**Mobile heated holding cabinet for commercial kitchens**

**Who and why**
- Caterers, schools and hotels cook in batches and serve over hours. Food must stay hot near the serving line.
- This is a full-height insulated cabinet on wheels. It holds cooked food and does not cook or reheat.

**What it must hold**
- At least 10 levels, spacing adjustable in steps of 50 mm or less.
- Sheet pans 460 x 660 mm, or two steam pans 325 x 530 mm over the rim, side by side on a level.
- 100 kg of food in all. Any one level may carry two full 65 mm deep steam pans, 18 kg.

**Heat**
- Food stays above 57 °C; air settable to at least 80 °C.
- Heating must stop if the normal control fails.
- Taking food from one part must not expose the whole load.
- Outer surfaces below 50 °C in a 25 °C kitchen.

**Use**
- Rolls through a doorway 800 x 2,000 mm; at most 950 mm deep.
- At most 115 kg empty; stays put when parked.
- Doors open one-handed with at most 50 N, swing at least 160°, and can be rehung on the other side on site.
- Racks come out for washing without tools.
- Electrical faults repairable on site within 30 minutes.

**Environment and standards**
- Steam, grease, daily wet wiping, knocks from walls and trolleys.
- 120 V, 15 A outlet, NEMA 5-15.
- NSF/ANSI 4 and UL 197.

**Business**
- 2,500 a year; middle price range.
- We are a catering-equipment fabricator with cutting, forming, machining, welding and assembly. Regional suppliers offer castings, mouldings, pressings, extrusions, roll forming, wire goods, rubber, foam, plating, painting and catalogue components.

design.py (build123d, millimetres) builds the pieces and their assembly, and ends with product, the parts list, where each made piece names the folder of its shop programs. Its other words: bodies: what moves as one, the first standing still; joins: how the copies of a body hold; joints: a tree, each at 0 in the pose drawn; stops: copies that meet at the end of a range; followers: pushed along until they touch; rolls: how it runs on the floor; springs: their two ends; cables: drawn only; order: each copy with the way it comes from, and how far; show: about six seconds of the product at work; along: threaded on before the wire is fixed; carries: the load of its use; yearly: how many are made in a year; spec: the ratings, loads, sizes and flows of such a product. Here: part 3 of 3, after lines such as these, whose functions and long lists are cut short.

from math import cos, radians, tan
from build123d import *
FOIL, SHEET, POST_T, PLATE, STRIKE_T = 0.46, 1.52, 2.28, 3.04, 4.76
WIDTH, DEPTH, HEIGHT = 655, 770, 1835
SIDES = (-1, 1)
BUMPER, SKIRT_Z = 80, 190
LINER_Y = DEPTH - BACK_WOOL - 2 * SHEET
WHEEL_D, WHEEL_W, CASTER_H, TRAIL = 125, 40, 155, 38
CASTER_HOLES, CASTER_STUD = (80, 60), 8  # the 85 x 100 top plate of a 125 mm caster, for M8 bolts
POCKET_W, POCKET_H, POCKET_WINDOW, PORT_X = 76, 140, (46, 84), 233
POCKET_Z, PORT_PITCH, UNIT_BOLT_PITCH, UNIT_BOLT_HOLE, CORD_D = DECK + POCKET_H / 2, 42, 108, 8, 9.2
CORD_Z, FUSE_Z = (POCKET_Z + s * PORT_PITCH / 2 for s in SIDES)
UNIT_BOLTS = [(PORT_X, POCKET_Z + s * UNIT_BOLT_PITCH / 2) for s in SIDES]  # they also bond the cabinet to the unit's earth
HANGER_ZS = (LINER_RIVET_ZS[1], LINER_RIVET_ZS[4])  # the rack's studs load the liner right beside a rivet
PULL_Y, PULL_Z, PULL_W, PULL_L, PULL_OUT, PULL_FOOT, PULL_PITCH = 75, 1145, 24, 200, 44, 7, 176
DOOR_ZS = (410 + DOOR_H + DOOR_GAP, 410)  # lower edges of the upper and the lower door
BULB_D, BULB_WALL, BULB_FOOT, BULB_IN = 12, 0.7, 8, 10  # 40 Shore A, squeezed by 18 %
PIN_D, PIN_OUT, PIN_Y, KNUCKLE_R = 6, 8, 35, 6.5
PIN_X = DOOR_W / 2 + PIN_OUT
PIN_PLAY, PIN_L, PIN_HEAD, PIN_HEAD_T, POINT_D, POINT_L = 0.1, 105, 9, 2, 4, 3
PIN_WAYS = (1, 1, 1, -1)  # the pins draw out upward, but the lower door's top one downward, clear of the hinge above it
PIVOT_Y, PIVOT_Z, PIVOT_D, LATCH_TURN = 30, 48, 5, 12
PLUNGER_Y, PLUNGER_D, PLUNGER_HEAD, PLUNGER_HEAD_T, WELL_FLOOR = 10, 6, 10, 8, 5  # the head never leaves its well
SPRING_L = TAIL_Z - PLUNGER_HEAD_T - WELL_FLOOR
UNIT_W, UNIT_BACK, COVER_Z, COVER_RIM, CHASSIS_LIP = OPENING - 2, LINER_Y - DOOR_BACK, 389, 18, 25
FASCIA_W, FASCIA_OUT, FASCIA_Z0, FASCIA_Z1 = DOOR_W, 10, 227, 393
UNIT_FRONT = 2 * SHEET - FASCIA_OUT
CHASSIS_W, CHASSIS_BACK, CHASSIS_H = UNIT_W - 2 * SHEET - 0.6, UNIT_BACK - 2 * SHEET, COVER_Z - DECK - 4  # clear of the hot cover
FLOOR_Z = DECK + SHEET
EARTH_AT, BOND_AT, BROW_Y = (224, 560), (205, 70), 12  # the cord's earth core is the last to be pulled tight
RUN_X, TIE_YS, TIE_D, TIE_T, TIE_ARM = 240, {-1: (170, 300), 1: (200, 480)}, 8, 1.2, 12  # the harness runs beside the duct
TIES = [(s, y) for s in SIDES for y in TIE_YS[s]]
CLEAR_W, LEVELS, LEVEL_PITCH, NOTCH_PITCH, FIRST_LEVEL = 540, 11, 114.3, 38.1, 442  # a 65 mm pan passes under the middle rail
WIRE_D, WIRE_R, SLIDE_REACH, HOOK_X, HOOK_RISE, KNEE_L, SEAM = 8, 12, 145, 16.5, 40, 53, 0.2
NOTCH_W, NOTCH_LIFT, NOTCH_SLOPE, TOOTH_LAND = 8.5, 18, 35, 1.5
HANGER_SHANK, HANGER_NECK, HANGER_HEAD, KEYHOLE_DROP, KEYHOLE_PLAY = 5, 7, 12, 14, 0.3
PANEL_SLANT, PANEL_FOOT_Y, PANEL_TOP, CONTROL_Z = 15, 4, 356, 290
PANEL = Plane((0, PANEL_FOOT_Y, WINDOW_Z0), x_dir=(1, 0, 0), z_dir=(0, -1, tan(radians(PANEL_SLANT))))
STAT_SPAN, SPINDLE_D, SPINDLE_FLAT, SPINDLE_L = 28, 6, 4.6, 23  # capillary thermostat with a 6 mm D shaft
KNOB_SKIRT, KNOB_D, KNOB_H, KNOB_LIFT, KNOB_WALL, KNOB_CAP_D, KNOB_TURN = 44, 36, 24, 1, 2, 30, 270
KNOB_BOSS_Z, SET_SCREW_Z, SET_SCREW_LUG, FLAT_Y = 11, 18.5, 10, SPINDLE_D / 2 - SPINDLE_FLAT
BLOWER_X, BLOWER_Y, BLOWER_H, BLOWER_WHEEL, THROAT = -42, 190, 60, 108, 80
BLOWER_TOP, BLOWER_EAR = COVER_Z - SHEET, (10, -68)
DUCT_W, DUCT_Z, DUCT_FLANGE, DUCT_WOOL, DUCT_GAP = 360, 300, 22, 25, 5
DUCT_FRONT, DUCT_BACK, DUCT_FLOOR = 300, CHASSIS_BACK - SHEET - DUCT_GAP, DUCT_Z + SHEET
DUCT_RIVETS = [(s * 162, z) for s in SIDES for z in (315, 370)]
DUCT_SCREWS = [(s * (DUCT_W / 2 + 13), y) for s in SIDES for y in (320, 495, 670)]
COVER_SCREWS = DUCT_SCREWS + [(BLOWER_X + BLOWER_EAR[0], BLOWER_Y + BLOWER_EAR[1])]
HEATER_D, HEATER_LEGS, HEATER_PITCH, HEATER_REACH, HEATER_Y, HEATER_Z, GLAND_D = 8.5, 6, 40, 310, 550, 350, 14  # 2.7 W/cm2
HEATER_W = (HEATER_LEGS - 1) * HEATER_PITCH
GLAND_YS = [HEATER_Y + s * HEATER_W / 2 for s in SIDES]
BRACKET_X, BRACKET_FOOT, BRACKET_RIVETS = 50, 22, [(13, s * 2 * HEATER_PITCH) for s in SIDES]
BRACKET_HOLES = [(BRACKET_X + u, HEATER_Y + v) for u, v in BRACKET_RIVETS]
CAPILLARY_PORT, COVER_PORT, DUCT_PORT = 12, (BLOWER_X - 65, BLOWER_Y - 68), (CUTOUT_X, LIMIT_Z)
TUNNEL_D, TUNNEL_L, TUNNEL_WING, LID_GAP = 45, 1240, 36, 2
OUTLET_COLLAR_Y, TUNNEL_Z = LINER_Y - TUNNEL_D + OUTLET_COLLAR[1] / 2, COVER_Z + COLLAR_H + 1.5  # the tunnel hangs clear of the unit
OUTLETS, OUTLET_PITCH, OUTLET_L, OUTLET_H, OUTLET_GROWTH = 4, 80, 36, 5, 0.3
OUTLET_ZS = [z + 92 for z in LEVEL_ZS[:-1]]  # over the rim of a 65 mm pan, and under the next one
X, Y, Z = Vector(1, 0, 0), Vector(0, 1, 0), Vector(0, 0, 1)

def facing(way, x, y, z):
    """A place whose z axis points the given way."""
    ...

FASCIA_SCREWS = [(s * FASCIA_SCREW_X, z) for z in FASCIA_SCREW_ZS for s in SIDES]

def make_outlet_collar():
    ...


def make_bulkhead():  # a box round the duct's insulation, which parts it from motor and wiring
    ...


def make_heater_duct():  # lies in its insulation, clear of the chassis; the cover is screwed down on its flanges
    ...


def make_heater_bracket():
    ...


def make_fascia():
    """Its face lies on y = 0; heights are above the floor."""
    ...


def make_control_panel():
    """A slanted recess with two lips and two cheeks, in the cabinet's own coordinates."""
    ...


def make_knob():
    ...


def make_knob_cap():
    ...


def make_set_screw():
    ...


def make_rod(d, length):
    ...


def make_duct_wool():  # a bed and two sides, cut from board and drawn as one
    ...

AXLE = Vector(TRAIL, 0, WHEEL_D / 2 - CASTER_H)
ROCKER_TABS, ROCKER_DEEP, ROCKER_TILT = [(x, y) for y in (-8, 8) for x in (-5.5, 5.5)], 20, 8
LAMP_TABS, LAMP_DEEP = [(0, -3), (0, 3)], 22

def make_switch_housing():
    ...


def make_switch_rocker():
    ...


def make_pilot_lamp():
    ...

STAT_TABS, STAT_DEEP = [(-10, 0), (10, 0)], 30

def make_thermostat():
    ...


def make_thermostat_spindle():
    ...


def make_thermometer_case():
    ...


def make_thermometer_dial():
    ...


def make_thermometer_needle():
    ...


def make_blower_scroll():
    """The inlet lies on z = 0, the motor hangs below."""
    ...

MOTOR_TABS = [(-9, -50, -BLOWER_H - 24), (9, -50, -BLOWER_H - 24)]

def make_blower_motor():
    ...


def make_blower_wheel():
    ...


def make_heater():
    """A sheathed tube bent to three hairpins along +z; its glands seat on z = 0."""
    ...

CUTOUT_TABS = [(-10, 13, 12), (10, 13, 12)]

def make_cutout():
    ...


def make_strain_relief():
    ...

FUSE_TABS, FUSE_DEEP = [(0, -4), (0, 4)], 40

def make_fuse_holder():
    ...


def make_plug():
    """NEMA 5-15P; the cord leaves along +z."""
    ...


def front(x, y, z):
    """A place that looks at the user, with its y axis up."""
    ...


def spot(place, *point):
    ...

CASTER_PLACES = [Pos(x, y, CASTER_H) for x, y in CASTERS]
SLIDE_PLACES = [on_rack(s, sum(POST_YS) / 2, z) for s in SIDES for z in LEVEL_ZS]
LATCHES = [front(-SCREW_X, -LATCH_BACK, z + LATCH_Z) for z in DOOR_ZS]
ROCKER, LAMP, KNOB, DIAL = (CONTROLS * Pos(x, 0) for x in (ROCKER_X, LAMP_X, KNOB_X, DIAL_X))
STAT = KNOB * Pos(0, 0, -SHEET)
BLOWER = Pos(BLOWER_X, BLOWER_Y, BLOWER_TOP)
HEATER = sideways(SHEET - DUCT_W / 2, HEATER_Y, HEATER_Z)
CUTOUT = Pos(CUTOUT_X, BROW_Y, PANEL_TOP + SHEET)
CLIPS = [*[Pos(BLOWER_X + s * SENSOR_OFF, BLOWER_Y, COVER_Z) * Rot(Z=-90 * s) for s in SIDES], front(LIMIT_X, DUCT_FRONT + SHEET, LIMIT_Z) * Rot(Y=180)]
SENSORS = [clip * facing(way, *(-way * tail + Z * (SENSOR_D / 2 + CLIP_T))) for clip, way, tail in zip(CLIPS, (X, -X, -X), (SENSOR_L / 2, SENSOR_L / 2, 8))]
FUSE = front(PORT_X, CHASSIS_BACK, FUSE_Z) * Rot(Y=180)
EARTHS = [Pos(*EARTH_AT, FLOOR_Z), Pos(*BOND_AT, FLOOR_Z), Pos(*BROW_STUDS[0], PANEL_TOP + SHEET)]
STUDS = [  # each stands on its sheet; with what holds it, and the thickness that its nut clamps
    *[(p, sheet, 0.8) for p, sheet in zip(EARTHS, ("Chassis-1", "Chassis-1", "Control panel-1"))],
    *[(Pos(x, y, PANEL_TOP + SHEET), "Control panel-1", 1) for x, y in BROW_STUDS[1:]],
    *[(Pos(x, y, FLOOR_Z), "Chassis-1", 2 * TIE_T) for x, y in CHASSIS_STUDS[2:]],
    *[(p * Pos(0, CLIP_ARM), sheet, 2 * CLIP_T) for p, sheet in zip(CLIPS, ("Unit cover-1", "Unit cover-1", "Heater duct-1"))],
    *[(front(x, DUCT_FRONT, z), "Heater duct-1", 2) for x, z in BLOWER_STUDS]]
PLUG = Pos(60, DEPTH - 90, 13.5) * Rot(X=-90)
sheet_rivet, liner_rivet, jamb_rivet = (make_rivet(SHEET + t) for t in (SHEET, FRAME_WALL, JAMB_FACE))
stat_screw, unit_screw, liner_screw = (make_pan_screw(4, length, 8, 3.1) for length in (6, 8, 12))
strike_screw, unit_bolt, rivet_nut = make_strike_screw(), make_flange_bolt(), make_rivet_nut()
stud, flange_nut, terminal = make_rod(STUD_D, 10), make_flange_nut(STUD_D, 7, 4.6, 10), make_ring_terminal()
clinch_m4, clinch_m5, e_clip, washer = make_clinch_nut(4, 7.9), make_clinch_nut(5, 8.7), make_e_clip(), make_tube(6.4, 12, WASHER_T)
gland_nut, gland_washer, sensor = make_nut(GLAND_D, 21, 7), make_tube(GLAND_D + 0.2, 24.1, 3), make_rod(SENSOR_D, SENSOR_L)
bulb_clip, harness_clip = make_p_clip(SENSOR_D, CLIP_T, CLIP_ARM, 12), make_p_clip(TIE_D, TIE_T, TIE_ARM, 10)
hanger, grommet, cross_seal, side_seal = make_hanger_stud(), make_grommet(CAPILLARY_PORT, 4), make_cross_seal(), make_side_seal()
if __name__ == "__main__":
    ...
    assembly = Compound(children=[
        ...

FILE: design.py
        Pos(0, OUTLET_COLLAR_Y, COVER_Z) * make_outlet_collar(),  # Outlet collar-1
        Pos(0, 0, FLOOR_Z) * make_bulkhead(),  # Bulkhead-1

        Pos(0, 0, DUCT_Z) * make_duct_wool(),  # Duct wool-1
        Pos(0, 0, DUCT_Z) * make_heater_duct(),  # Heater duct-1
        Pos(BRACKET_X, HEATER_Y, DUCT_FLOOR) * make_heater_bracket(),  # Heater bracket-1
        *[facing(-Z, x, y, DUCT_Z) * sheet_rivet for x, y in BRACKET_HOLES],  # Bracket rivet
        *[front(x, DUCT_FRONT - SHEET, z) * sheet_rivet for x, z in DUCT_RIVETS],  # Duct rivet

        Pos(0, -FASCIA_OUT, 0) * make_fascia(),  # Fascia-1
        Pos(0, 0, 0) * make_control_panel(),  # Control panel-1
        *[facing(Y, x, UNIT_FRONT + SHEET, z) * clinch_m4 for x, z in FASCIA_SCREWS],  # Fascia nut
        *[facing(-Z, x, y, BLOWER_TOP - SHEET) * clinch_m4 for x, y in DUCT_SCREWS],  # Duct nut
        *[front(x, -FASCIA_OUT, z) * unit_screw for x, z in FASCIA_SCREWS],  # Fascia screw
        *[Pos(x, y, COVER_Z) * unit_screw for x, y in COVER_SCREWS],  # Cover screw
        *[front(x, CHASSIS_BACK - SHEET, z) * clinch_m5 for x, z in UNIT_BOLTS],  # Unit nut
        *[facing(Y, x, CHASSIS_BACK + SHEET, z) * unit_bolt for x, z in UNIT_BOLTS],  # Unit bolt
        *[p * Pos(0, 0, -SHEET) * stud for p, _, _ in STUDS],  # Stud
        *[p * Pos(0, 0, clamped) * flange_nut for p, _, clamped in STUDS],  # Flange nut
        ROCKER * make_switch_housing(),  # Switch housing-1
        ROCKER * make_switch_rocker(),  # Switch rocker-1
        LAMP * make_pilot_lamp(),  # Pilot lamp-1
        STAT * make_thermostat(),  # Thermostat-1
        STAT * make_thermostat_spindle(),  # Thermostat spindle-1
        *[KNOB * Pos(s * STAT_SPAN / 2, 0) * stat_screw for s in SIDES],  # Thermostat screw
        KNOB * Pos(0, 0, KNOB_LIFT) * make_knob(),  # Knob-1
        KNOB * facing(-Y, 0, FLAT_Y - 8, KNOB_LIFT + SET_SCREW_Z) * make_set_screw(),  # Set screw-1
        KNOB * Pos(0, 0, KNOB_LIFT + KNOB_H - FOIL) * make_knob_cap(),  # Knob cap-1
        DIAL * make_thermometer_case(),  # Thermometer case-1
        DIAL * Pos(0, 0, -2) * make_thermometer_dial(),  # Thermometer dial-1
        DIAL * Pos(0, 0, -2) * make_thermometer_needle(),  # Thermometer needle-1
        DIAL * Pos(0, 0, 3) * make_rod(44, 1.5),  # Thermometer window-1
        *[p * sensor for p in SENSORS],  # Sensing bulb
        *[p * bulb_clip for p in CLIPS],  # Bulb clip
        *[Pos(s * RUN_X, y, FLOOR_Z) * Rot(Z=90 * s) * harness_clip for s, y in TIES],  # Harness clip
        *[p * grommet for p in (front(DUCT_PORT[0], DUCT_FRONT, DUCT_PORT[1]), Pos(*COVER_PORT, COVER_Z))],  # Capillary grommet
        BLOWER * make_blower_scroll(),  # Blower scroll-1
        BLOWER * make_blower_motor(),  # Blower motor-1
        BLOWER * make_blower_wheel(),  # Blower wheel-1
        HEATER * make_heater(),  # Heater-1
        *[facing(-X, -DUCT_W / 2, y, HEATER_Z) * gland_washer for y in GLAND_YS],  # Gland washer
        *[facing(-X, -DUCT_W / 2 - 3, y, HEATER_Z) * gland_nut for y in GLAND_YS],  # Gland nut
        CUTOUT * make_cutout(),  # Thermal cutout-1
        front(PORT_X, CHASSIS_BACK, CORD_Z) * Rot(Y=180) * make_strain_relief(),  # Strain relief-1
        FUSE * make_fuse_holder(),  # Fuse holder-1
        *[p * terminal for p in EARTHS],  # Earth terminal
        PLUG * make_plug(),  # Plug-1
    ])


# The product

def copies(name, *numbers):
    """One number n names the copies 1 to n; two name a run."""
    first, last = numbers if len(numbers) == 2 else (1, *numbers)
    return [f"{name}-{k}" for k in range(first, last + 1)]


def made(names, material, finish, **more):
    return {name: {"folder": name.lower().replace(" ", "_"), "material": material, "finish": finish, **more} for name in names.split(", ")}


def bought(names, what, material=None, finish=None, grams=None, **more):
    data = {"bought": what, "material": material, "finish": finish, "grams": grams, **more}
    return {name: {key: value for key, value in data.items() if value} for name in names.split(", ")}


def put(names, way, travel):
    return {"put": names.split(", ") if isinstance(names, str) else names, "from": list(way), "travel": travel}


def group(name, first, *steps):
    return {"group": name, "steps": [{"put": first.split(", ")}, *steps]}


def joint(name, on, at, axis, kind="hinge", **more):
    return {"name": name, "type": kind, "on": on, "moves": name, "at": list(at), "axis": list(axis), **more}


def wire(finish, d, *points):
    """Each point takes the direction from the one before it to the one after it."""
    ps = [Vector(*p) for p in points]
    ways = [(b - a).normalized() for a, b in zip(ps[:1] + ps[:-1], ps[1:] + ps[-1:])]
    return {"d": d, "finish": finish, "through": [["cabinet", list(p), list(way)] for p, way in zip(ps, ways)]}


def tab(place, x, y, z, lead=-12):
    """A push-on terminal, and the point where its wire has come straight off it."""
    return [spot(place, x, y, z), spot(place, x, y, z + lead)]


def thread(d, pitch, male, start, end):
    return {"male": male, "d": d, "pitch": pitch, "from": start, "to": end}


ON_A_DOOR = {"Door pan": 1, "Door liner": 1, "Door wool": 1, "Door stile": 1, "Door nut": 6, "Latch nut": 2, "Liner nut": 2, "Liner screw": 2,
             "Long gasket": 2, "Short gasket": 2, "Hinge leaf": 2, "Leaf screw": 6, "Latch body": 1, "Latch spring": 1, "Magnet": 1, "Latch pin": 2,
             "Latch screw": 2}


def door_copies(k):
    return [copy for name, count in ON_A_DOOR.items() for copy in copies(name, count * (k - 1) + 1, count * k)]


def door_steps(k):
    def pair(name):
        return copies(name, 2 * k - 1, 2 * k)

    def six(name):
        return copies(name, 6 * k - 5, 6 * k)

    return [
        put(pair("Hinge base"), -Y, 20), put(six("Jamb screw"), -Y, 50), put(pair("Hinge washer"), -Y, 20),
        group(f"door liner {k}", f"Door liner-{k}", put(six("Door nut"), X, 10), put(f"Door wool-{k}", -Y, 40)),
        group(f"latch {k}", f"Latch body-{k}", put(f"Magnet-{k}", Y, 30), put(f"Latch spring-{k}", -Y, 60), put(f"Plunger-{k}", -Y, 60),
              put(f"Latch handle-{k}", -Y, 30), put(pair("Latch pin"), -X, 30)),
        group(f"gasket {k}", f"Long gasket-{2 * k}", put(pair("Short gasket"), -X, 20), put(f"Long gasket-{2 * k - 1}", -X, 20)),
        group(f"door {k}", f"Door pan-{k}", put(pair("Latch nut"), X, 10), *[put(nut, -s * Z, 10) for nut, s in zip(pair("Liner nut"), SIDES)],
              put(f"Door stile-{k}", Y, 40), put(f"@door liner {k}", Y, 40), put(pair("Hinge leaf"), X, 20), put(six("Leaf screw"), X, 25),
              put(f"@latch {k}", -X, 20), put(pair("Latch screw"), -X, 40), *[put(screw, s * Z, 20) for screw, s in zip(pair("Liner screw"), SIDES)],
              put(f"@gasket {k}", Y, 20)),
        put(f"@door {k}", -Y, 80), *[put(pin, way * Z, PIN_L + 5) for pin, way in zip(pair("Hinge pin"), PIN_WAYS[2 * k - 2:])],
        put(pair("Pin clip"), -Y, 15)]


def liner_steps(name, sheet, studs, inward):
    return [group(name, sheet, put(studs, inward, 10)), {"put": [f"@{name}"], "path": [list(inward * 4), [0, 0, 1650]]}]


def hung(names, inward, leave):
    return {"put": names, "path": [[0, 0, KEYHOLE_DROP], list(inward * 8), list(leave)]}


ALUMINIUM, EXTRUDED = "aluminium 5052-H32", "aluminium 6063-T6"
FRONT_CASTER, REAR_CASTER = (f"swivel castor{brake}, 125 x 40 rubber, plate 85 x 100, 200 kg" for brake in (" with brake", ""))
INSULATION = "semi-rigid fiberglass insulation board, 48 kg/m3, 0.033 W/mK, to 230 C"
SWITCH = "rocker switch 40 x 24, snap-in, 2-pole, 125 V 20 A"
THERMOSTAT = "capillary thermostat 30-90 C, 120 V 16 A, 6 mm D shaft"
THERMOMETER = "dial thermometer 52 mm, 40-110 C, snap-in, remote bulb"
BLOWER_UNIT = "centrifugal blower with shaded-pole motor 120 V 25 W, 108 mm steel wheel, 100 m3/h, thermally protected"
DOORS = {1: "upper", 2: "lower"}
CASTER_PARTS = [(f"{end} caster {{}}-{k}", place) for (end, k), place in zip([(e, k) for e in ("Front", "Rear") for k in (1, 2)], CASTER_PLACES)]
NORMAL = PANEL.z_dir

LIVE_IN, NEUTRAL_IN, LIVE_OUT, NEUTRAL_OUT = (tab(ROCKER, x, y, -ROCKER_DEEP - 8) for x, y in ROCKER_TABS)
LAMP_1, LAMP_2 = (tab(LAMP, x, y, -LAMP_DEEP - 8) for x, y in LAMP_TABS)
STAT_1, STAT_2 = (tab(STAT, x, y, -STAT_DEEP - 8) for x, y in STAT_TABS)
MOTOR_1, MOTOR_2 = ([spot(BLOWER, x, y - out, z) for out in (4, 16)] for x, y, z in MOTOR_TABS)
HEATER_1, HEATER_2 = (tab(HEATER, s * HEATER_W / 2, 0, -33) for s in SIDES)
CUTOUT_1, CUTOUT_2 = ([spot(CUTOUT, x, y + out, z) for out in (8, 20)] for x, y, z in CUTOUT_TABS)
FUSE_1, FUSE_2 = (tab(FUSE, x, y, -FUSE_DEEP - 8) for x, y in FUSE_TABS)
EARTH_1, EARTH_2, EARTH_3 = ([spot(p, 0, 17, 2.2), spot(p, 0, 34, 5)] for p in EARTHS)
CORD_END = (PORT_X, CHASSIS_BACK - 25, CORD_Z)


def run(side, off):
    """A wire's way forward through the two clips of one side."""
    return [(side * RUN_X + off, y + u, FLOOR_Z + TIE_T + TIE_D / 2) for y in TIE_YS[side][::-1] for u in (20, 7, -7, -20)]


product = {
    "name": "Insulated mobile hot holding cabinet",
    "yearly": 2500,
    "pieces": {
        **made("Base, Caster channel, Cleat, Side skin, Back skin, Top cap, Liner side, Liner back, Ceiling, Rack post, Air tunnel, Door pan, "
               "Door liner, Cord pocket, Chassis, Unit cover, Intake collar, Outlet collar, Bulkhead, Heater duct, Fascia, Knob cap", ALUMINIUM, "aluminium"),
        **made("Hanger stud, Tunnel stud", ALUMINIUM, "aluminium", set=True),
        **made("Left jamb, Right jamb, Rail, Corner angle, Liner angle, Ledge, Runner, Door stile", EXTRUDED, "aluminium"),
        **made("Control panel", ALUMINIUM, "#35363c anodised aluminium"),
        **made("Heater bracket, Plunger, Hinge pin, Latch spring", "stainless steel 304", "stainless steel"),
        **made("Strike", "stainless steel 430", "stainless steel"),
        **made("Wire slide", "mild steel S235", "chrome"),  # nickel under the chrome
        **made("Hinge base, Hinge leaf, Latch body", "zinc", "chrome"),
        **made("Latch handle", "PA6-GF30", "black plastic"),
        **bought("Side pull", "bow handle 200 x 24, 44 high, glass-filled polyamide, two M5 holes 176 apart", "PA6-GF30", "black plastic", 95),
        **made("Knob", "PA6 V0", "black plastic"),
        **made("Badge", "acrylic", "black plastic"),
        # hollow bulbs that flatten like a hose, and carry nothing
        **made("Long gasket, Short gasket, Side seal, Cross seal", "silicone", "black rubber", tube=BULB_D),
        **bought("Front caster plate", FRONT_CASTER, "zinc steel", "zinc steel", 300),
        **bought("Front caster fork", FRONT_CASTER, "zinc steel", "zinc steel", 380),
        **bought("Front caster wheel", FRONT_CASTER, "rubber", "black rubber", 450),
        **bought("Brake pedal", FRONT_CASTER, "zinc steel", "zinc steel", 60),
        **bought("Rear caster plate", REAR_CASTER, "zinc steel", "zinc steel", 300),
        **bought("Rear caster fork", REAR_CASTER, "zinc steel", "zinc steel", 380),
        **bought("Rear caster wheel", REAR_CASTER, "rubber", "black rubber", 450),
        **bought("Caster stud", "STUD M8x16"),
        **bought("Caster nut", "serrated flange nut M8, class 8, zinc plated, DIN 6923", "steel, class 8", "zinc steel", 7.9,
                 threads=[thread(CASTER_STUD, 1.25, False, [0, 0, 0], [0, 0, 8])]),
        **bought("Liner rivet, Ledge rivet, Ceiling rivet, Cap rivet", "aluminium closed-end blind rivet ISO 15973, 4 x 9.5, domed", "aluminium",
                 "aluminium", 0.8, set=True),
        **bought("Corner rivet, Foot rivet", "aluminium blind rivet ISO 15977, 4 x 10, domed", "aluminium", "aluminium", 0.8, set=True),
        **bought("Bracket rivet, Duct rivet", "stainless blind rivet ISO 15983, 4 x 8, domed", "stainless steel", "stainless steel", 1.2, set=True),
        **bought("Side wool", f"{INSULATION}, 25 x 655 x 1612", "fiberglass", "yellow", 1270),
        **bought("Door wool", f"{INSULATION}, 25 x 542 x 666", "fiberglass", "yellow", 430),
        **bought("Back wool", f"{INSULATION}, 38 x 647 x 1612", "fiberglass", "yellow", 1860),
        **bought("Top wool", f"{INSULATION}, 38 x 590 x 695", "fiberglass", "yellow", 750),
        **bought("Duct wool", f"{INSULATION}, 76 under the duct and 25 beside it", "fiberglass", "yellow", 680),
        **bought("Drip pan", "gastronorm pan GN 2/1, 20 deep, EN 631", "stainless steel 304", "stainless steel", 2300),

        # its bore is 8, closed by a skin that is slit for the bulbs; only the opening round the capillaries is drawn, which is sealed
        **bought("Capillary grommet", "blind silicone grommet for a 12 mm hole, 1.5 mm panel", "silicone", "black rubber", 1, flexible=True),
        **bought("Door nut", "blind rivet nut M5, flat head 10 x 1, grip 0.5 to 3, stainless", "stainless steel", "stainless steel", 2, set=True,
                 threads=[thread(5, 0.8, False, [0, 0, -3], [0, 0, -8.5])]),
        **bought("Latch pin", "slotted spring pin ISO 8752 5 x 22, stainless", "stainless steel", "stainless steel", 2),  # slot not drawn
        # the screws of hinges, latches, strikes, knob and heating unit are set with thread locker
        **bought("Jamb screw, Filler screw, Pull screw", "ISO7045 M5x12", "stainless steel", "stainless steel"),
        **bought("Leaf screw", "ISO7045 M5x20", "stainless steel", "stainless steel"),
        **bought("Latch screw", "ISO7045 M5x35", "stainless steel", "stainless steel"),
        **bought("Strike screw", "ISO10642 M5x12", "stainless steel", "stainless steel"),
        **bought("Thermostat screw", "ISO7045 M4x6"),
        **bought("Set screw", "ISO4026 M3x8"),
        **bought("Fascia screw, Cover screw", "ISO7045 M4x8", "stainless steel", "stainless steel"),
        **bought("Liner screw", "ISO7045 M4x12", "stainless steel", "stainless steel"),
        **bought("Fascia nut, Duct nut, Liner nut", "CLINCH M4"),
        **bought("Unit nut, Latch nut, Pull nut", "CLINCH M5"),
        **bought("Pin clip", "DIN6799 5", "stainless steel", "stainless steel"),
        **bought("Hinge washer", "NYLON M6"),
        **bought("Unit bolt", "serrated flange bolt M5 x 10, class 8.8, zinc plated", "steel, class 8.8", "zinc steel", 4.2,
                 threads=[thread(5, 0.8, True, [0, 0, -1.6], [0, 0, -10])]),
        **bought("Stud", "STUD M4x10"),
        **bought("Flange nut", "serrated flange nut M4, class 8, zinc plated", "steel, class 8", "zinc steel", 1.5,
                 threads=[thread(4, 0.7, False, [0, 0, 0], [0, 0, 4.6])]),
        **bought("Magnet", "ferrite sandwich magnet 44 x 21 x 15 with steel poles, 130 N", "steel", "zinc steel", 75),
        **bought("Switch housing", SWITCH, "pa66", "black plastic", 12),
        **bought("Switch rocker", SWITCH, "pa66", "black plastic", 4),
        **bought("Pilot lamp", "neon indicator lamp 14 x 14, snap-in, 120 V, amber", "PC", "#f06a10 plastic", 4),
        **bought("Thermostat", THERMOSTAT, "phenolic", "white plastic", 65,
                 threads=[thread(4, 0.7, False, [s * STAT_SPAN / 2, 0, 0], [s * STAT_SPAN / 2, 0, -6]) for s in SIDES]),
        **bought("Thermostat spindle", THERMOSTAT, "zinc steel", "zinc steel", 6),
        **bought("Thermometer case", THERMOMETER, "stainless steel", "stainless steel", 60),
        **bought("Thermometer dial", THERMOMETER, "aluminium", "#a8a4a6 paint", 4),
        **bought("Thermometer needle", THERMOMETER, "aluminium", "black paint", 0.2),
        **bought("Thermometer window", THERMOMETER, "glass", "clear", 6),
        # they belong to thermostat, thermometer and cut-out, and are not sold apart
        **bought("Sensing bulb", "sensing bulb 6.5 x 95, as sold on its capillary", "copper", "copper", 12),
        **bought("Bulb clip", "P-clip 6.5 mm, band 12 wide, stainless, M4", "stainless steel", "stainless steel", 3),
        **bought("Harness clip", "nylon P-clip 8 mm, 10 wide, M4, black", "pa6", "black plastic", 0.8, flexible=True),
        **bought("Blower scroll", BLOWER_UNIT, "zinc steel", "zinc steel", 480, threads=[thread(4, 0.7, False, [*BLOWER_EAR, 0], [*BLOWER_EAR, -7])]),
        **bought("Blower motor", BLOWER_UNIT, "electrical steel", "grey steel", 550),
        **bought("Blower wheel", BLOWER_UNIT, "zinc steel", "zinc steel", 260),
        **bought("Heater", "tubular heating element 120 V 1320 W, air, 2.7 W/cm2, six legs 200 x 310, M14", "stainless steel 321", "stainless steel", 530,
                 threads=[thread(GLAND_D, 1.5, True, [s * HEATER_W / 2, 0, -15], [s * HEATER_W / 2, 0, 0]) for s in SIDES]),
        **bought("Gland washer", "spring lock washer M14, DIN 127 B, 14.2 x 24.1 x 3, stainless", "stainless steel", "stainless steel", 6.2),
        **bought("Gland nut", "ISO4035 M14x1.5"),
        **bought("Thermal cutout", "capillary thermal cut-out, 130 C, opens when hot, hand reset, 120 V 20 A", "phenolic", "black plastic", 55),
        **bought("Fuse holder", "snap-in panel fuse holder 6.3 x 32, 250 V 30 A, with a 20 A ceramic fuse", "pbt-gf30 V0", "black plastic", 14),
        **bought("Strain relief", "snap-in strain relief bush for a 9.2 mm cord, 15.9 x 14.3 hole", "pa6", "black plastic", 3),
        **bought("Earth terminal", "crimp ring terminal M4, 1.5-2.5 mm2", "copper, tinned", "tin", 0.8),
        **bought("Plug", "moulded mains plug NEMA 5-15P, 125 V 15 A, on 1.8 m of SJTOW 14/3 cord, 105 C", "pvc", "black plastic", 30),
    },
    "bodies": {
        "cabinet": ["Base-1"],
        "upper door": door_copies(1) + ["Badge-1"],
        "lower door": door_copies(2),
        **{f"{door} handle": [f"Latch handle-{k}"] for k, door in DOORS.items()},
        **{f"{door} plunger": [f"Plunger-{k}"] for k, door in DOORS.items()},
        **{f"swivel {k}": [name.format("fork")] for k, (name, _) in enumerate(CASTER_PARTS, 1)},
        **{f"wheel {k}": [name.format("wheel")] for k, (name, _) in enumerate(CASTER_PARTS, 1)},
        **{f"brake {k}": [f"Brake pedal-{k}"] for k in (1, 2)},
        **{f"slide {k}": [f"Wire slide-{k}"] for k in range(1, 2 * LEVELS + 1)},
        "tunnel": ["Air tunnel-1"],
        "rocker": ["Switch rocker-1"],
        "knob": ["Knob-1", "Knob cap-1", "Set screw-1", "Thermostat spindle-1"],
        "needle": ["Thermometer needle-1"],
        "blower": ["Blower wheel-1"],
    },
    "joins": [
        # TIG stitches along the edges; the rails are welded all round, and dressed flush where the gaskets land
        # the seams of caster channels, liner, pocket, ledges and duct are then sealed with food-grade silicone, which is not drawn
        *[["Base-1", part, "weld"] for part in copies("Caster channel", 2) + copies("Cleat", 2) + copies("Liner angle", 2) + copies("Side skin", 2)
          + copies("Runner", 2) + ["Left jamb-1", "Right jamb-1", "Back skin-1"]],
        ["Cord pocket-1", "Back skin-1", "weld"], *[[runner, ledge, "weld"] for runner in copies("Runner", 3, 4) for ledge in copies("Ledge", 2)],
        *[[rail, jamb, "weld"] for rail in copies("Rail", 3) for jamb in ("Left jamb-1", "Right jamb-1")],
        ["Side skin-1", "Left jamb-1", "weld"], ["Side skin-2", "Right jamb-1", "weld"],
        *[[f"Corner angle-{k}", skin, "weld"] for k in (1, 2) for skin in (f"Side skin-{k}", "Back skin-1")],
        ["Bulkhead-1", "Chassis-1", "weld"], *[[collar, "Unit cover-1", "weld"] for collar in ("Intake collar-1", "Outlet collar-1")],
        *[[f"Caster stud-{k + 1}", f"Caster channel-{k // 8 + 1}", "press"] for k in range(16)],

        *[[f"Stud-{k}", sheet, "press"] for k, (_, sheet, _) in enumerate(STUDS, 1)],
        *[[f"Fascia nut-{k + 1}", ("Chassis-1", "Unit cover-1")[k // 2], "press"] for k in range(4)],
        *[[nut, "Heater duct-1", "press"] for nut in copies("Duct nut", 6)], *[[nut, "Chassis-1", "press"] for nut in copies("Unit nut", 2)],
        *[[f"{nut}-{k + 1}", f"Door pan-{k // 2 + 1}", "press"] for nut in ("Latch nut", "Liner nut") for k in range(4)],
        *[[f"Hanger stud-{k + 1}", f"Liner side-{k // 4 + 1}", "stake"] for k in range(8)],
        *[[stud, "Liner back-1", "stake"] for stud in copies("Tunnel stud", 4)],
        *[[f"Door nut-{k + 1}", f"Door liner-{k // 6 + 1}", "stake"] for k in range(12)],
        *[[f"Pin clip-{k}", f"Hinge pin-{k}", "snap"] for k in range(1, 5)],
        *[[f"Latch pin-{k + 1}", f"Latch body-{k // 2 + 1}", "press"] for k in range(4)],
        # each gasket is one frame, pushed dry into its groove, and pulls out again; silicone adhesive holds its mitres, and the seals
        *[[f"{gasket}-{k + 1}", f"Door liner-{k // 2 + 1}", "press"] for gasket in ("Long gasket", "Short gasket") for k in range(4)],
        *[[f"Long gasket-{k + a}", f"Short gasket-{k + b}", "glue"] for k in (1, 3) for a in (0, 1) for b in (0, 1)],
        *[[f"Side seal-{k}", f"Ledge-{k}", "glue"] for k in (1, 2)], ["Cross seal-1", "Unit cover-1", "glue"], ["Cross seal-2", "Liner back-1", "glue"],
        ["Knob cap-1", "Knob-1", "glue"], ["Badge-1", "Door pan-1", "glue"],
        *[[f"Pull nut-{k + 1}", f"Side skin-{k // 2 + 1}", "press"] for k in range(4)],
        *[[part, "Control panel-1", "snap"] for part in ("Switch housing-1", "Pilot lamp-1", "Thermometer case-1")],
        *[[part, "Chassis-1", "snap"] for part in ("Strain relief-1", "Fuse holder-1")],
        *[[f"Bulb clip-{k}", f"Sensing bulb-{k}", "clamp"] for k in (1, 2, 3)],
        # the posts stand on the ledges; like the tunnel, they lift off their keyhole studs, and tilt out through a door
        *[[f"Rack post-{k + 1}", f"Ledge-{k // 2 + 1}", "rests"] for k in range(4)],
        *[["Drip pan-1", runner, "rests"] for runner in copies("Runner", 3, 4)],
    ],
    "joints": [
        *[joint(f"{door} door", "cabinet", (PIN_X, -PIN_Y, z), Z, range=[0, 180], holds_by="hand") for door, z in zip(DOORS.values(), DOOR_ZS)],
        *[joint(f"{door} handle", f"{door} door", spot(p, 0, PIVOT_Y, PIVOT_Z), X, range=[0, LATCH_TURN], after={f"{door} door": 5})
          for door, p in zip(DOORS.values(), LATCHES)],
        *[joint(f"{door} plunger", f"{door} door", spot(p, 0, PLUNGER_Y, 0), Y, "slide", range=[0, 5]) for door, p in zip(DOORS.values(), LATCHES)],
        *[joint(f"swivel {k}", "cabinet", p.position, Z) for k, p in enumerate(CASTER_PLACES, 1)],
        *[joint(f"wheel {k}", f"swivel {k}", p.position + AXLE, Y) for k, p in enumerate(CASTER_PLACES, 1)],
        *[joint(f"brake {k}", f"swivel {k}", p.position + AXLE, Y, range=[0, 20], holds_by=[f"Brake pedal-{k}", f"Front caster fork-{k}"])
          for k, p in enumerate(CASTER_PLACES[:2], 1)],
        # a wire slide is guided until its hooks near the top of the tooth; they then leave up the notch's slope
        *[joint(f"slide {k}", "cabinet", spot(p, HOOK_X, 0, HOOK_RISE), Z, "slide", range=[0, NOTCH_LIFT - WIRE_D / 2], lifts_off=True)
          for k, p in enumerate(SLIDE_PLACES, 1)],
        joint("tunnel", "cabinet", (0, LINER_Y, HANGER_ZS[1]), Z, "slide", range=[0, KEYHOLE_DROP - HANGER_NECK], lifts_off=True),
        joint("rocker", "cabinet", ROCKER.position, -X, range=[0, 2 * ROCKER_TILT], holds_by=["Switch rocker-1", "Switch housing-1"]),
        joint("knob", "cabinet", KNOB.position, -NORMAL, range=[0, KNOB_TURN], holds_by=["Thermostat spindle-1", "Thermostat-1"]),
        joint("needle", "cabinet", DIAL.position, -NORMAL, range=[0, 270], holds_by="load"),
        joint("blower", "cabinet", BLOWER.position, Z),
    ],
    "stops": [stop for k, door in DOORS.items() for stop in (
        {"joint": f"{door} door", "at": 0, "between": [f"Magnet-{k}", f"Strike-{k}"]},
        {"joint": f"{door} door", "at": 180, "between": [f"Door pan-{k}", f"Hinge base-{2 * k}"]},
        {"joint": f"{door} handle", "at": 0, "between": [f"Latch handle-{k}", f"Latch body-{k}"]},
        {"joint": f"{door} handle", "at": LATCH_TURN, "between": [f"Latch handle-{k}", f"Latch body-{k}"]})],
    "followers": [{"joint": f"{door} plunger", "between": [f"Plunger-{k}", f"Latch handle-{k}"], "toward": -1} for k, door in DOORS.items()],
    "springs": [{"copy": f"Latch spring-{k}", "from": [f"{door} door", spot(p, 0, PLUNGER_Y, WELL_FLOOR)],
                 "to": [f"{door} plunger", spot(p, 0, PLUNGER_Y, WELL_FLOOR + SPRING_L)]} for (k, door), p in zip(DOORS.items(), LATCHES)],
    "rolls": {"along": list(X), "wheels": [[f"wheel {k}", name.format("wheel")] for k, (name, _) in enumerate(CASTER_PARTS, 1)]},
    "cables": [
        # the cord is 1.8 m long, and is drawn short
        wire("black rubber", CORD_D, spot(PLUG, 0, 0, 46), (60, DEPTH - 10, 13.5), (130, DEPTH + 50, 30), (PORT_X, DEPTH + 60, 200),
             (PORT_X, DEPTH + 15, CORD_Z), (PORT_X, LINER_Y + 10, CORD_Z), (PORT_X, CHASSIS_BACK - 10, CORD_Z), CORD_END),
        wire("green plastic", 3, CORD_END, (EARTH_AT[0], 660, 250), (EARTH_AT[0], 625, 255), *EARTH_1[::-1]),
        wire("green plastic", 3, *EARTH_2, (BOND_AT[0], 125, 290), (BOND_AT[0], 80, PANEL_TOP), *EARTH_3[::-1]),
        # 14 AWG carries the heater's 11 A, 18 AWG the lamp and motor, all rated 105 C or more; no receptacle takes more than two wires
        wire("black plastic", 3, CORD_END, (PORT_X + 15, 650, 280), *FUSE_1[::-1]),
        wire("black plastic", 3, *FUSE_2, (RUN_X + 8, 590, 290), *run(1, 1.6), (150, 124, 245), (-100, 110, 245), *LIVE_IN[::-1]),
        wire("white plastic", 3, CORD_END, (RUN_X, 620, 250), *run(1, -1.6), (150, 128, 245), (-100, 114, 245), *NEUTRAL_IN[::-1]),
        wire("black plastic", 2, *LIVE_OUT, *LAMP_2[::-1]),
        wire("white plastic", 2, *NEUTRAL_OUT, *LAMP_1[::-1]),
        wire("black plastic", 2, *LAMP_2, (-110, 105, 300), *MOTOR_2[::-1]),
        wire("white plastic", 2, *LAMP_1, (-110, 100, 292), *MOTOR_1[::-1]),
        wire("black silicone", 3, *LIVE_OUT, (-135, 85, 285), *STAT_1[::-1]),
        wire("red silicone", 3, *STAT_2, (-95, 85, 325), *CUTOUT_2[::-1]),
        wire("red silicone", 3, *CUTOUT_1, (-190, 90, 320), *run(-1, 1.6)[::-1], (-RUN_X, 385, 300), *HEATER_1[::-1]),
        wire("white silicone", 3, *HEATER_2, (-RUN_X - 8, 590, 310), (-RUN_X - 5, 400, 250), *run(-1, -1.6), (-215, 105, 255), *NEUTRAL_OUT[::-1]),
        # the capillaries are tubes that carry no current; their spare length is coiled
        *[wire("copper", 1.5, *start, via, *[(COVER_PORT[0] + s, COVER_PORT[1], COVER_Z + up) for up in (-20, -4, 3)], *over, *tab(bulb, 0, 0, 0, -6)[::-1])
          for s, start, via, over, bulb in (
              (-1, tab(STAT, 0, 12, -STAT_DEEP), (-110, 95, 330), [], SENSORS[0]),
              (1, tab(DIAL, 0, 0, -26), (0, 90, 335), [(x, COVER_PORT[1] + 7, COVER_Z + 6) for x in (-92, 0)], SENSORS[1]))],
        wire("copper", 1.5, spot(CUTOUT, 0, 13, 5), spot(CUTOUT, 0, 40, 5), *[(DUCT_PORT[0], DUCT_FRONT + u, DUCT_PORT[1]) for u in (-20, 0, 12)],
             *tab(SENSORS[2], 0, 0, 0, -25)[::-1]),
    ],
    "order": [
        {"put": ["Base-1"]},
        *[step for k in (1, 2) for step in (group(f"channel {k}", f"Caster channel-{k}", put(copies("Caster stud", 8 * k - 7, 8 * k), Z, 20)),
                                            put(f"@channel {k}", -Z, 60))],
        put(copies("Cleat", 2), Z, 30), put("Left jamb-1, Right jamb-1", Z, 40), put(copies("Foot rivet", 2), -Y, 20),
        put(copies("Rail", 3), -Y, 120), put(copies("Liner angle", 2), Z, 30), put(copies("Runner", 2), Z, 30),
        group("left skin", "Side skin-1", put(copies("Pull nut", 2), X, 20)), put("@left skin", -X, 20),
        group("right skin", "Side skin-2", put(copies("Pull nut", 3, 4), -X, 20)), put("@right skin", X, 20), put(copies("Corner angle", 2), Y, 60), put("Back skin-1", Y, 20),
        put("Cord pocket-1", -Y, 80), put("Back wool-1", Z, 1650), *[{"put": [f"Side wool-{k}"], "path": [[-s * 4, 0, 0], [0, 0, 1650]]} for k, s in enumerate(SIDES, 1)],
        *liner_steps("liner back", "Liner back-1", copies("Tunnel stud", 4), -Y), *liner_steps("left liner", "Liner side-1", copies("Hanger stud", 4), X),
        *liner_steps("right liner", "Liner side-2", copies("Hanger stud", 5, 8), -X),
        put(copies("Liner rivet", 1, 12), X, 20), put(copies("Liner rivet", 13, 24), -X, 20), put(copies("Liner rivet", 25, 36), -Y, 20),
        *[{"put": [f"Ledge-{k}"], "path": [[-s * 25, 0, 0], [0, 0, 1500]]} for k, s in enumerate(SIDES, 1)],
        put(copies("Ledge rivet", 1, 5), X, 20), put(copies("Ledge rivet", 6, 10), -X, 20), put(copies("Runner", 3, 4), Z, 1500),
        put(copies("Side seal", 2), -Z, 20), put("Cross seal-2", -Y, 20), put("Side pull-1", -X, 30), put("Side pull-2", X, 30),
        put(copies("Pull screw", 2), -X, 30), put(copies("Pull screw", 3, 4), X, 30),
        hung(copies("Rack post", 1, 2), X, Z * 1450), hung(copies("Rack post", 3, 4), -X, Z * 1450), hung(["Air tunnel-1"], -Y, Z * 1500),
        put("Ceiling-1", Z, 60), put(copies("Ceiling rivet", 1, 3), X, 20), put(copies("Ceiling rivet", 4, 6), -X, 20), put(copies("Ceiling rivet", 7, 8), -Y, 20),
        put("Top wool-1", Z, 60), put("Top cap-1", Z, 60),
        put(copies("Cap rivet", 1, 5), -X, 20), put(copies("Cap rivet", 6, 10), X, 20), put(copies("Cap rivet", 11, 14), Y, 20), put(copies("Corner rivet", 6), -Y, 20),
        *[put([name.format(part) for part in ("plate", "fork", "wheel")] + [f"Brake pedal-{k}"] * (k < 3), -Z, 40) for k, (name, _) in enumerate(CASTER_PARTS, 1)],
        *[{"put": copies("Caster nut", 16)[k::2], "path": [[0, 0, -11], [0, s * 30, 0], [0, 0, -CASTER_H]]} for k, s in enumerate(SIDES)],
        group("controls", "Control panel-1", put(copies("Stud", 3, 5), -Z, 20), put("Earth terminal-3, Thermal cutout-1", Z, 20),
              put(copies("Flange nut", 3, 5), Z, 20),
              put("Switch housing-1, Switch rocker-1", NORMAL, 50), put("Pilot lamp-1", NORMAL, 50),
              put([f"Thermometer {part}-1" for part in ("case", "dial", "needle", "window")], NORMAL, 50),
              put("Thermostat-1, Thermostat spindle-1", -NORMAL, 40), put(copies("Thermostat screw", 2), NORMAL, 30),
              put("Knob-1", NORMAL, 40), put("Set screw-1", -PANEL.y_dir, 18), put("Knob cap-1", NORMAL, 10)),
        group("duct", "Heater duct-1", put(copies("Duct nut", 6), -Z, 20), put("Stud-12", -Y, 20), put(copies("Stud", 13, 16), Y, 20),
              put("Heater bracket-1", Z, 100), put(copies("Bracket rivet", 2), -Z, 20), put("Capillary grommet-1", -Y, 20),
              {"put": ["Heater-1"], "path": [[38, 0, 0], [0, 0, 80]]}, put(copies("Gland washer", 2), -X, 40), put(copies("Gland nut", 2), -X, 40)),
        group("cover", "Unit cover-1", put("Intake collar-1, Outlet collar-1", Z, 20), put(copies("Fascia nut", 3, 4), Y, 20),
              put(copies("Stud", 10, 11), -Z, 20), put("Capillary grommet-2", Z, 20), put("Cross seal-1", Z, 20)),
        # each bulb is passed through its grommet once the controls stand in the chassis, and is then clipped
        *[group(f"bulb {k}", f"Sensing bulb-{k}", put(f"Bulb clip-{k}", way, 100)) for k, way in enumerate((Y, Y, X), 1)],
        group("heating unit", "Chassis-1", put(copies("Stud", 2) + copies("Stud", 6, 9), -Z, 20), put(copies("Fascia nut", 2), Y, 20),
              put(copies("Unit nut", 2), -Y, 20), put("Bulkhead-1", Z, 180), put("Duct wool-1", Z, 180), put("@duct", Z, 100),
              put(copies("Duct rivet", 4), -Y, 20), put("Strain relief-1", Y, 20), put("Fuse holder-1", Y, 60),
              put(copies("Earth terminal", 2) + copies("Harness clip", 4), Z, 20), put(copies("Flange nut", 2) + copies("Flange nut", 6, 9), Z, 20),
              {"put": ["Blower scroll-1", "Blower motor-1", "Blower wheel-1"], "path": [[0, -12, 0], [0, 0, 130]]}, put(copies("Flange nut", 13, 16), -Y, 12),
              put("@controls", -Y, 100), {"put": ["@bulb 3"], "path": [[0, 15, 0], [0, 0, 60]]}, put("Flange nut-12", Y, 12),
              put("@cover", Z, 30), put(copies("Cover screw", 7), Z, 20), put("@bulb 1", Z, 20), put("@bulb 2", Z, 20), put(copies("Flange nut", 10, 11), Z, 20),
              put("Fascia-1", -Y, 40), put(copies("Fascia screw", 4), -Y, 20)),
        put("@heating unit", -Y, DEPTH + BUMPER), put(copies("Unit bolt", 2), Y, 70), put("Plug-1", Y, 150),
        {"put": ["Drip pan-1"], "path": [[0, 0, 30], [0, -DEPTH, 0]]},
        *[{"put": copies("Wire slide", first, first + LEVELS - 1),
           "path": [[0, 0, NOTCH_LIFT + 0.3], [-s * 30, 0, 30 * tan(radians(NOTCH_SLOPE))], [0, 0, -25], [0, -DEPTH, 0]]}
          for s, first in zip(SIDES, (1, LEVELS + 1))],
        put(copies("Filler screw", 16), -Y, 20), put(copies("Strike", 2), -Y, 20), put(copies("Strike screw", 4), -Y, 20),
        *door_steps(2), *door_steps(1), put("Badge-1", -Y, 10),
    ],

    "show": [
        {"move": {"rocker": 2 * ROCKER_TILT}, "seconds": 0.3},
        {"light": True, "seconds": 0.3},
        {"move": {"knob": 210, "blower": 720}, "seconds": 0.8},
        {"move": {"needle": 190, "blower": 2160}, "seconds": 0.8, "steady": True},
        {"move": {"upper handle": LATCH_TURN, "lower handle": LATCH_TURN, "upper door": 1, "lower door": 1}, "seconds": 0.4},
        {"move": {"upper handle": 0, "lower handle": 0, "upper door": 150, "lower door": 100}, "seconds": 1.8},
        {"move": {"upper door": 0, "lower door": 0}, "seconds": 1.6},
    ],
    "carries": [{"on": copies("Wire slide", 2 * LEVELS), "newtons": 177 * LEVELS}],  # 18 kg on every level
    "spec": {
        "size": [WIDTH + 2 * PULL_OUT, DEPTH + BUMPER, HEIGHT], "grams": 103000, "volts": 120, "watts": 1345, "hot": {"Heater-1": 450},
        "work": [{"drive": "upper handle", "by": "hand", "out": "upper plunger", "travel": 4.5, "newtons": 130}],
        "flows": [{"of": "air", "bar": 0.001, "in": [BLOWER_X, BLOWER_Y, COVER_Z - SHEET / 2],
                   "out": [OUTLET_PITCH / 2, LINER_Y - TUNNEL_D + SHEET, OUTLET_ZS[-1]], "bore": 5}],
    },
}
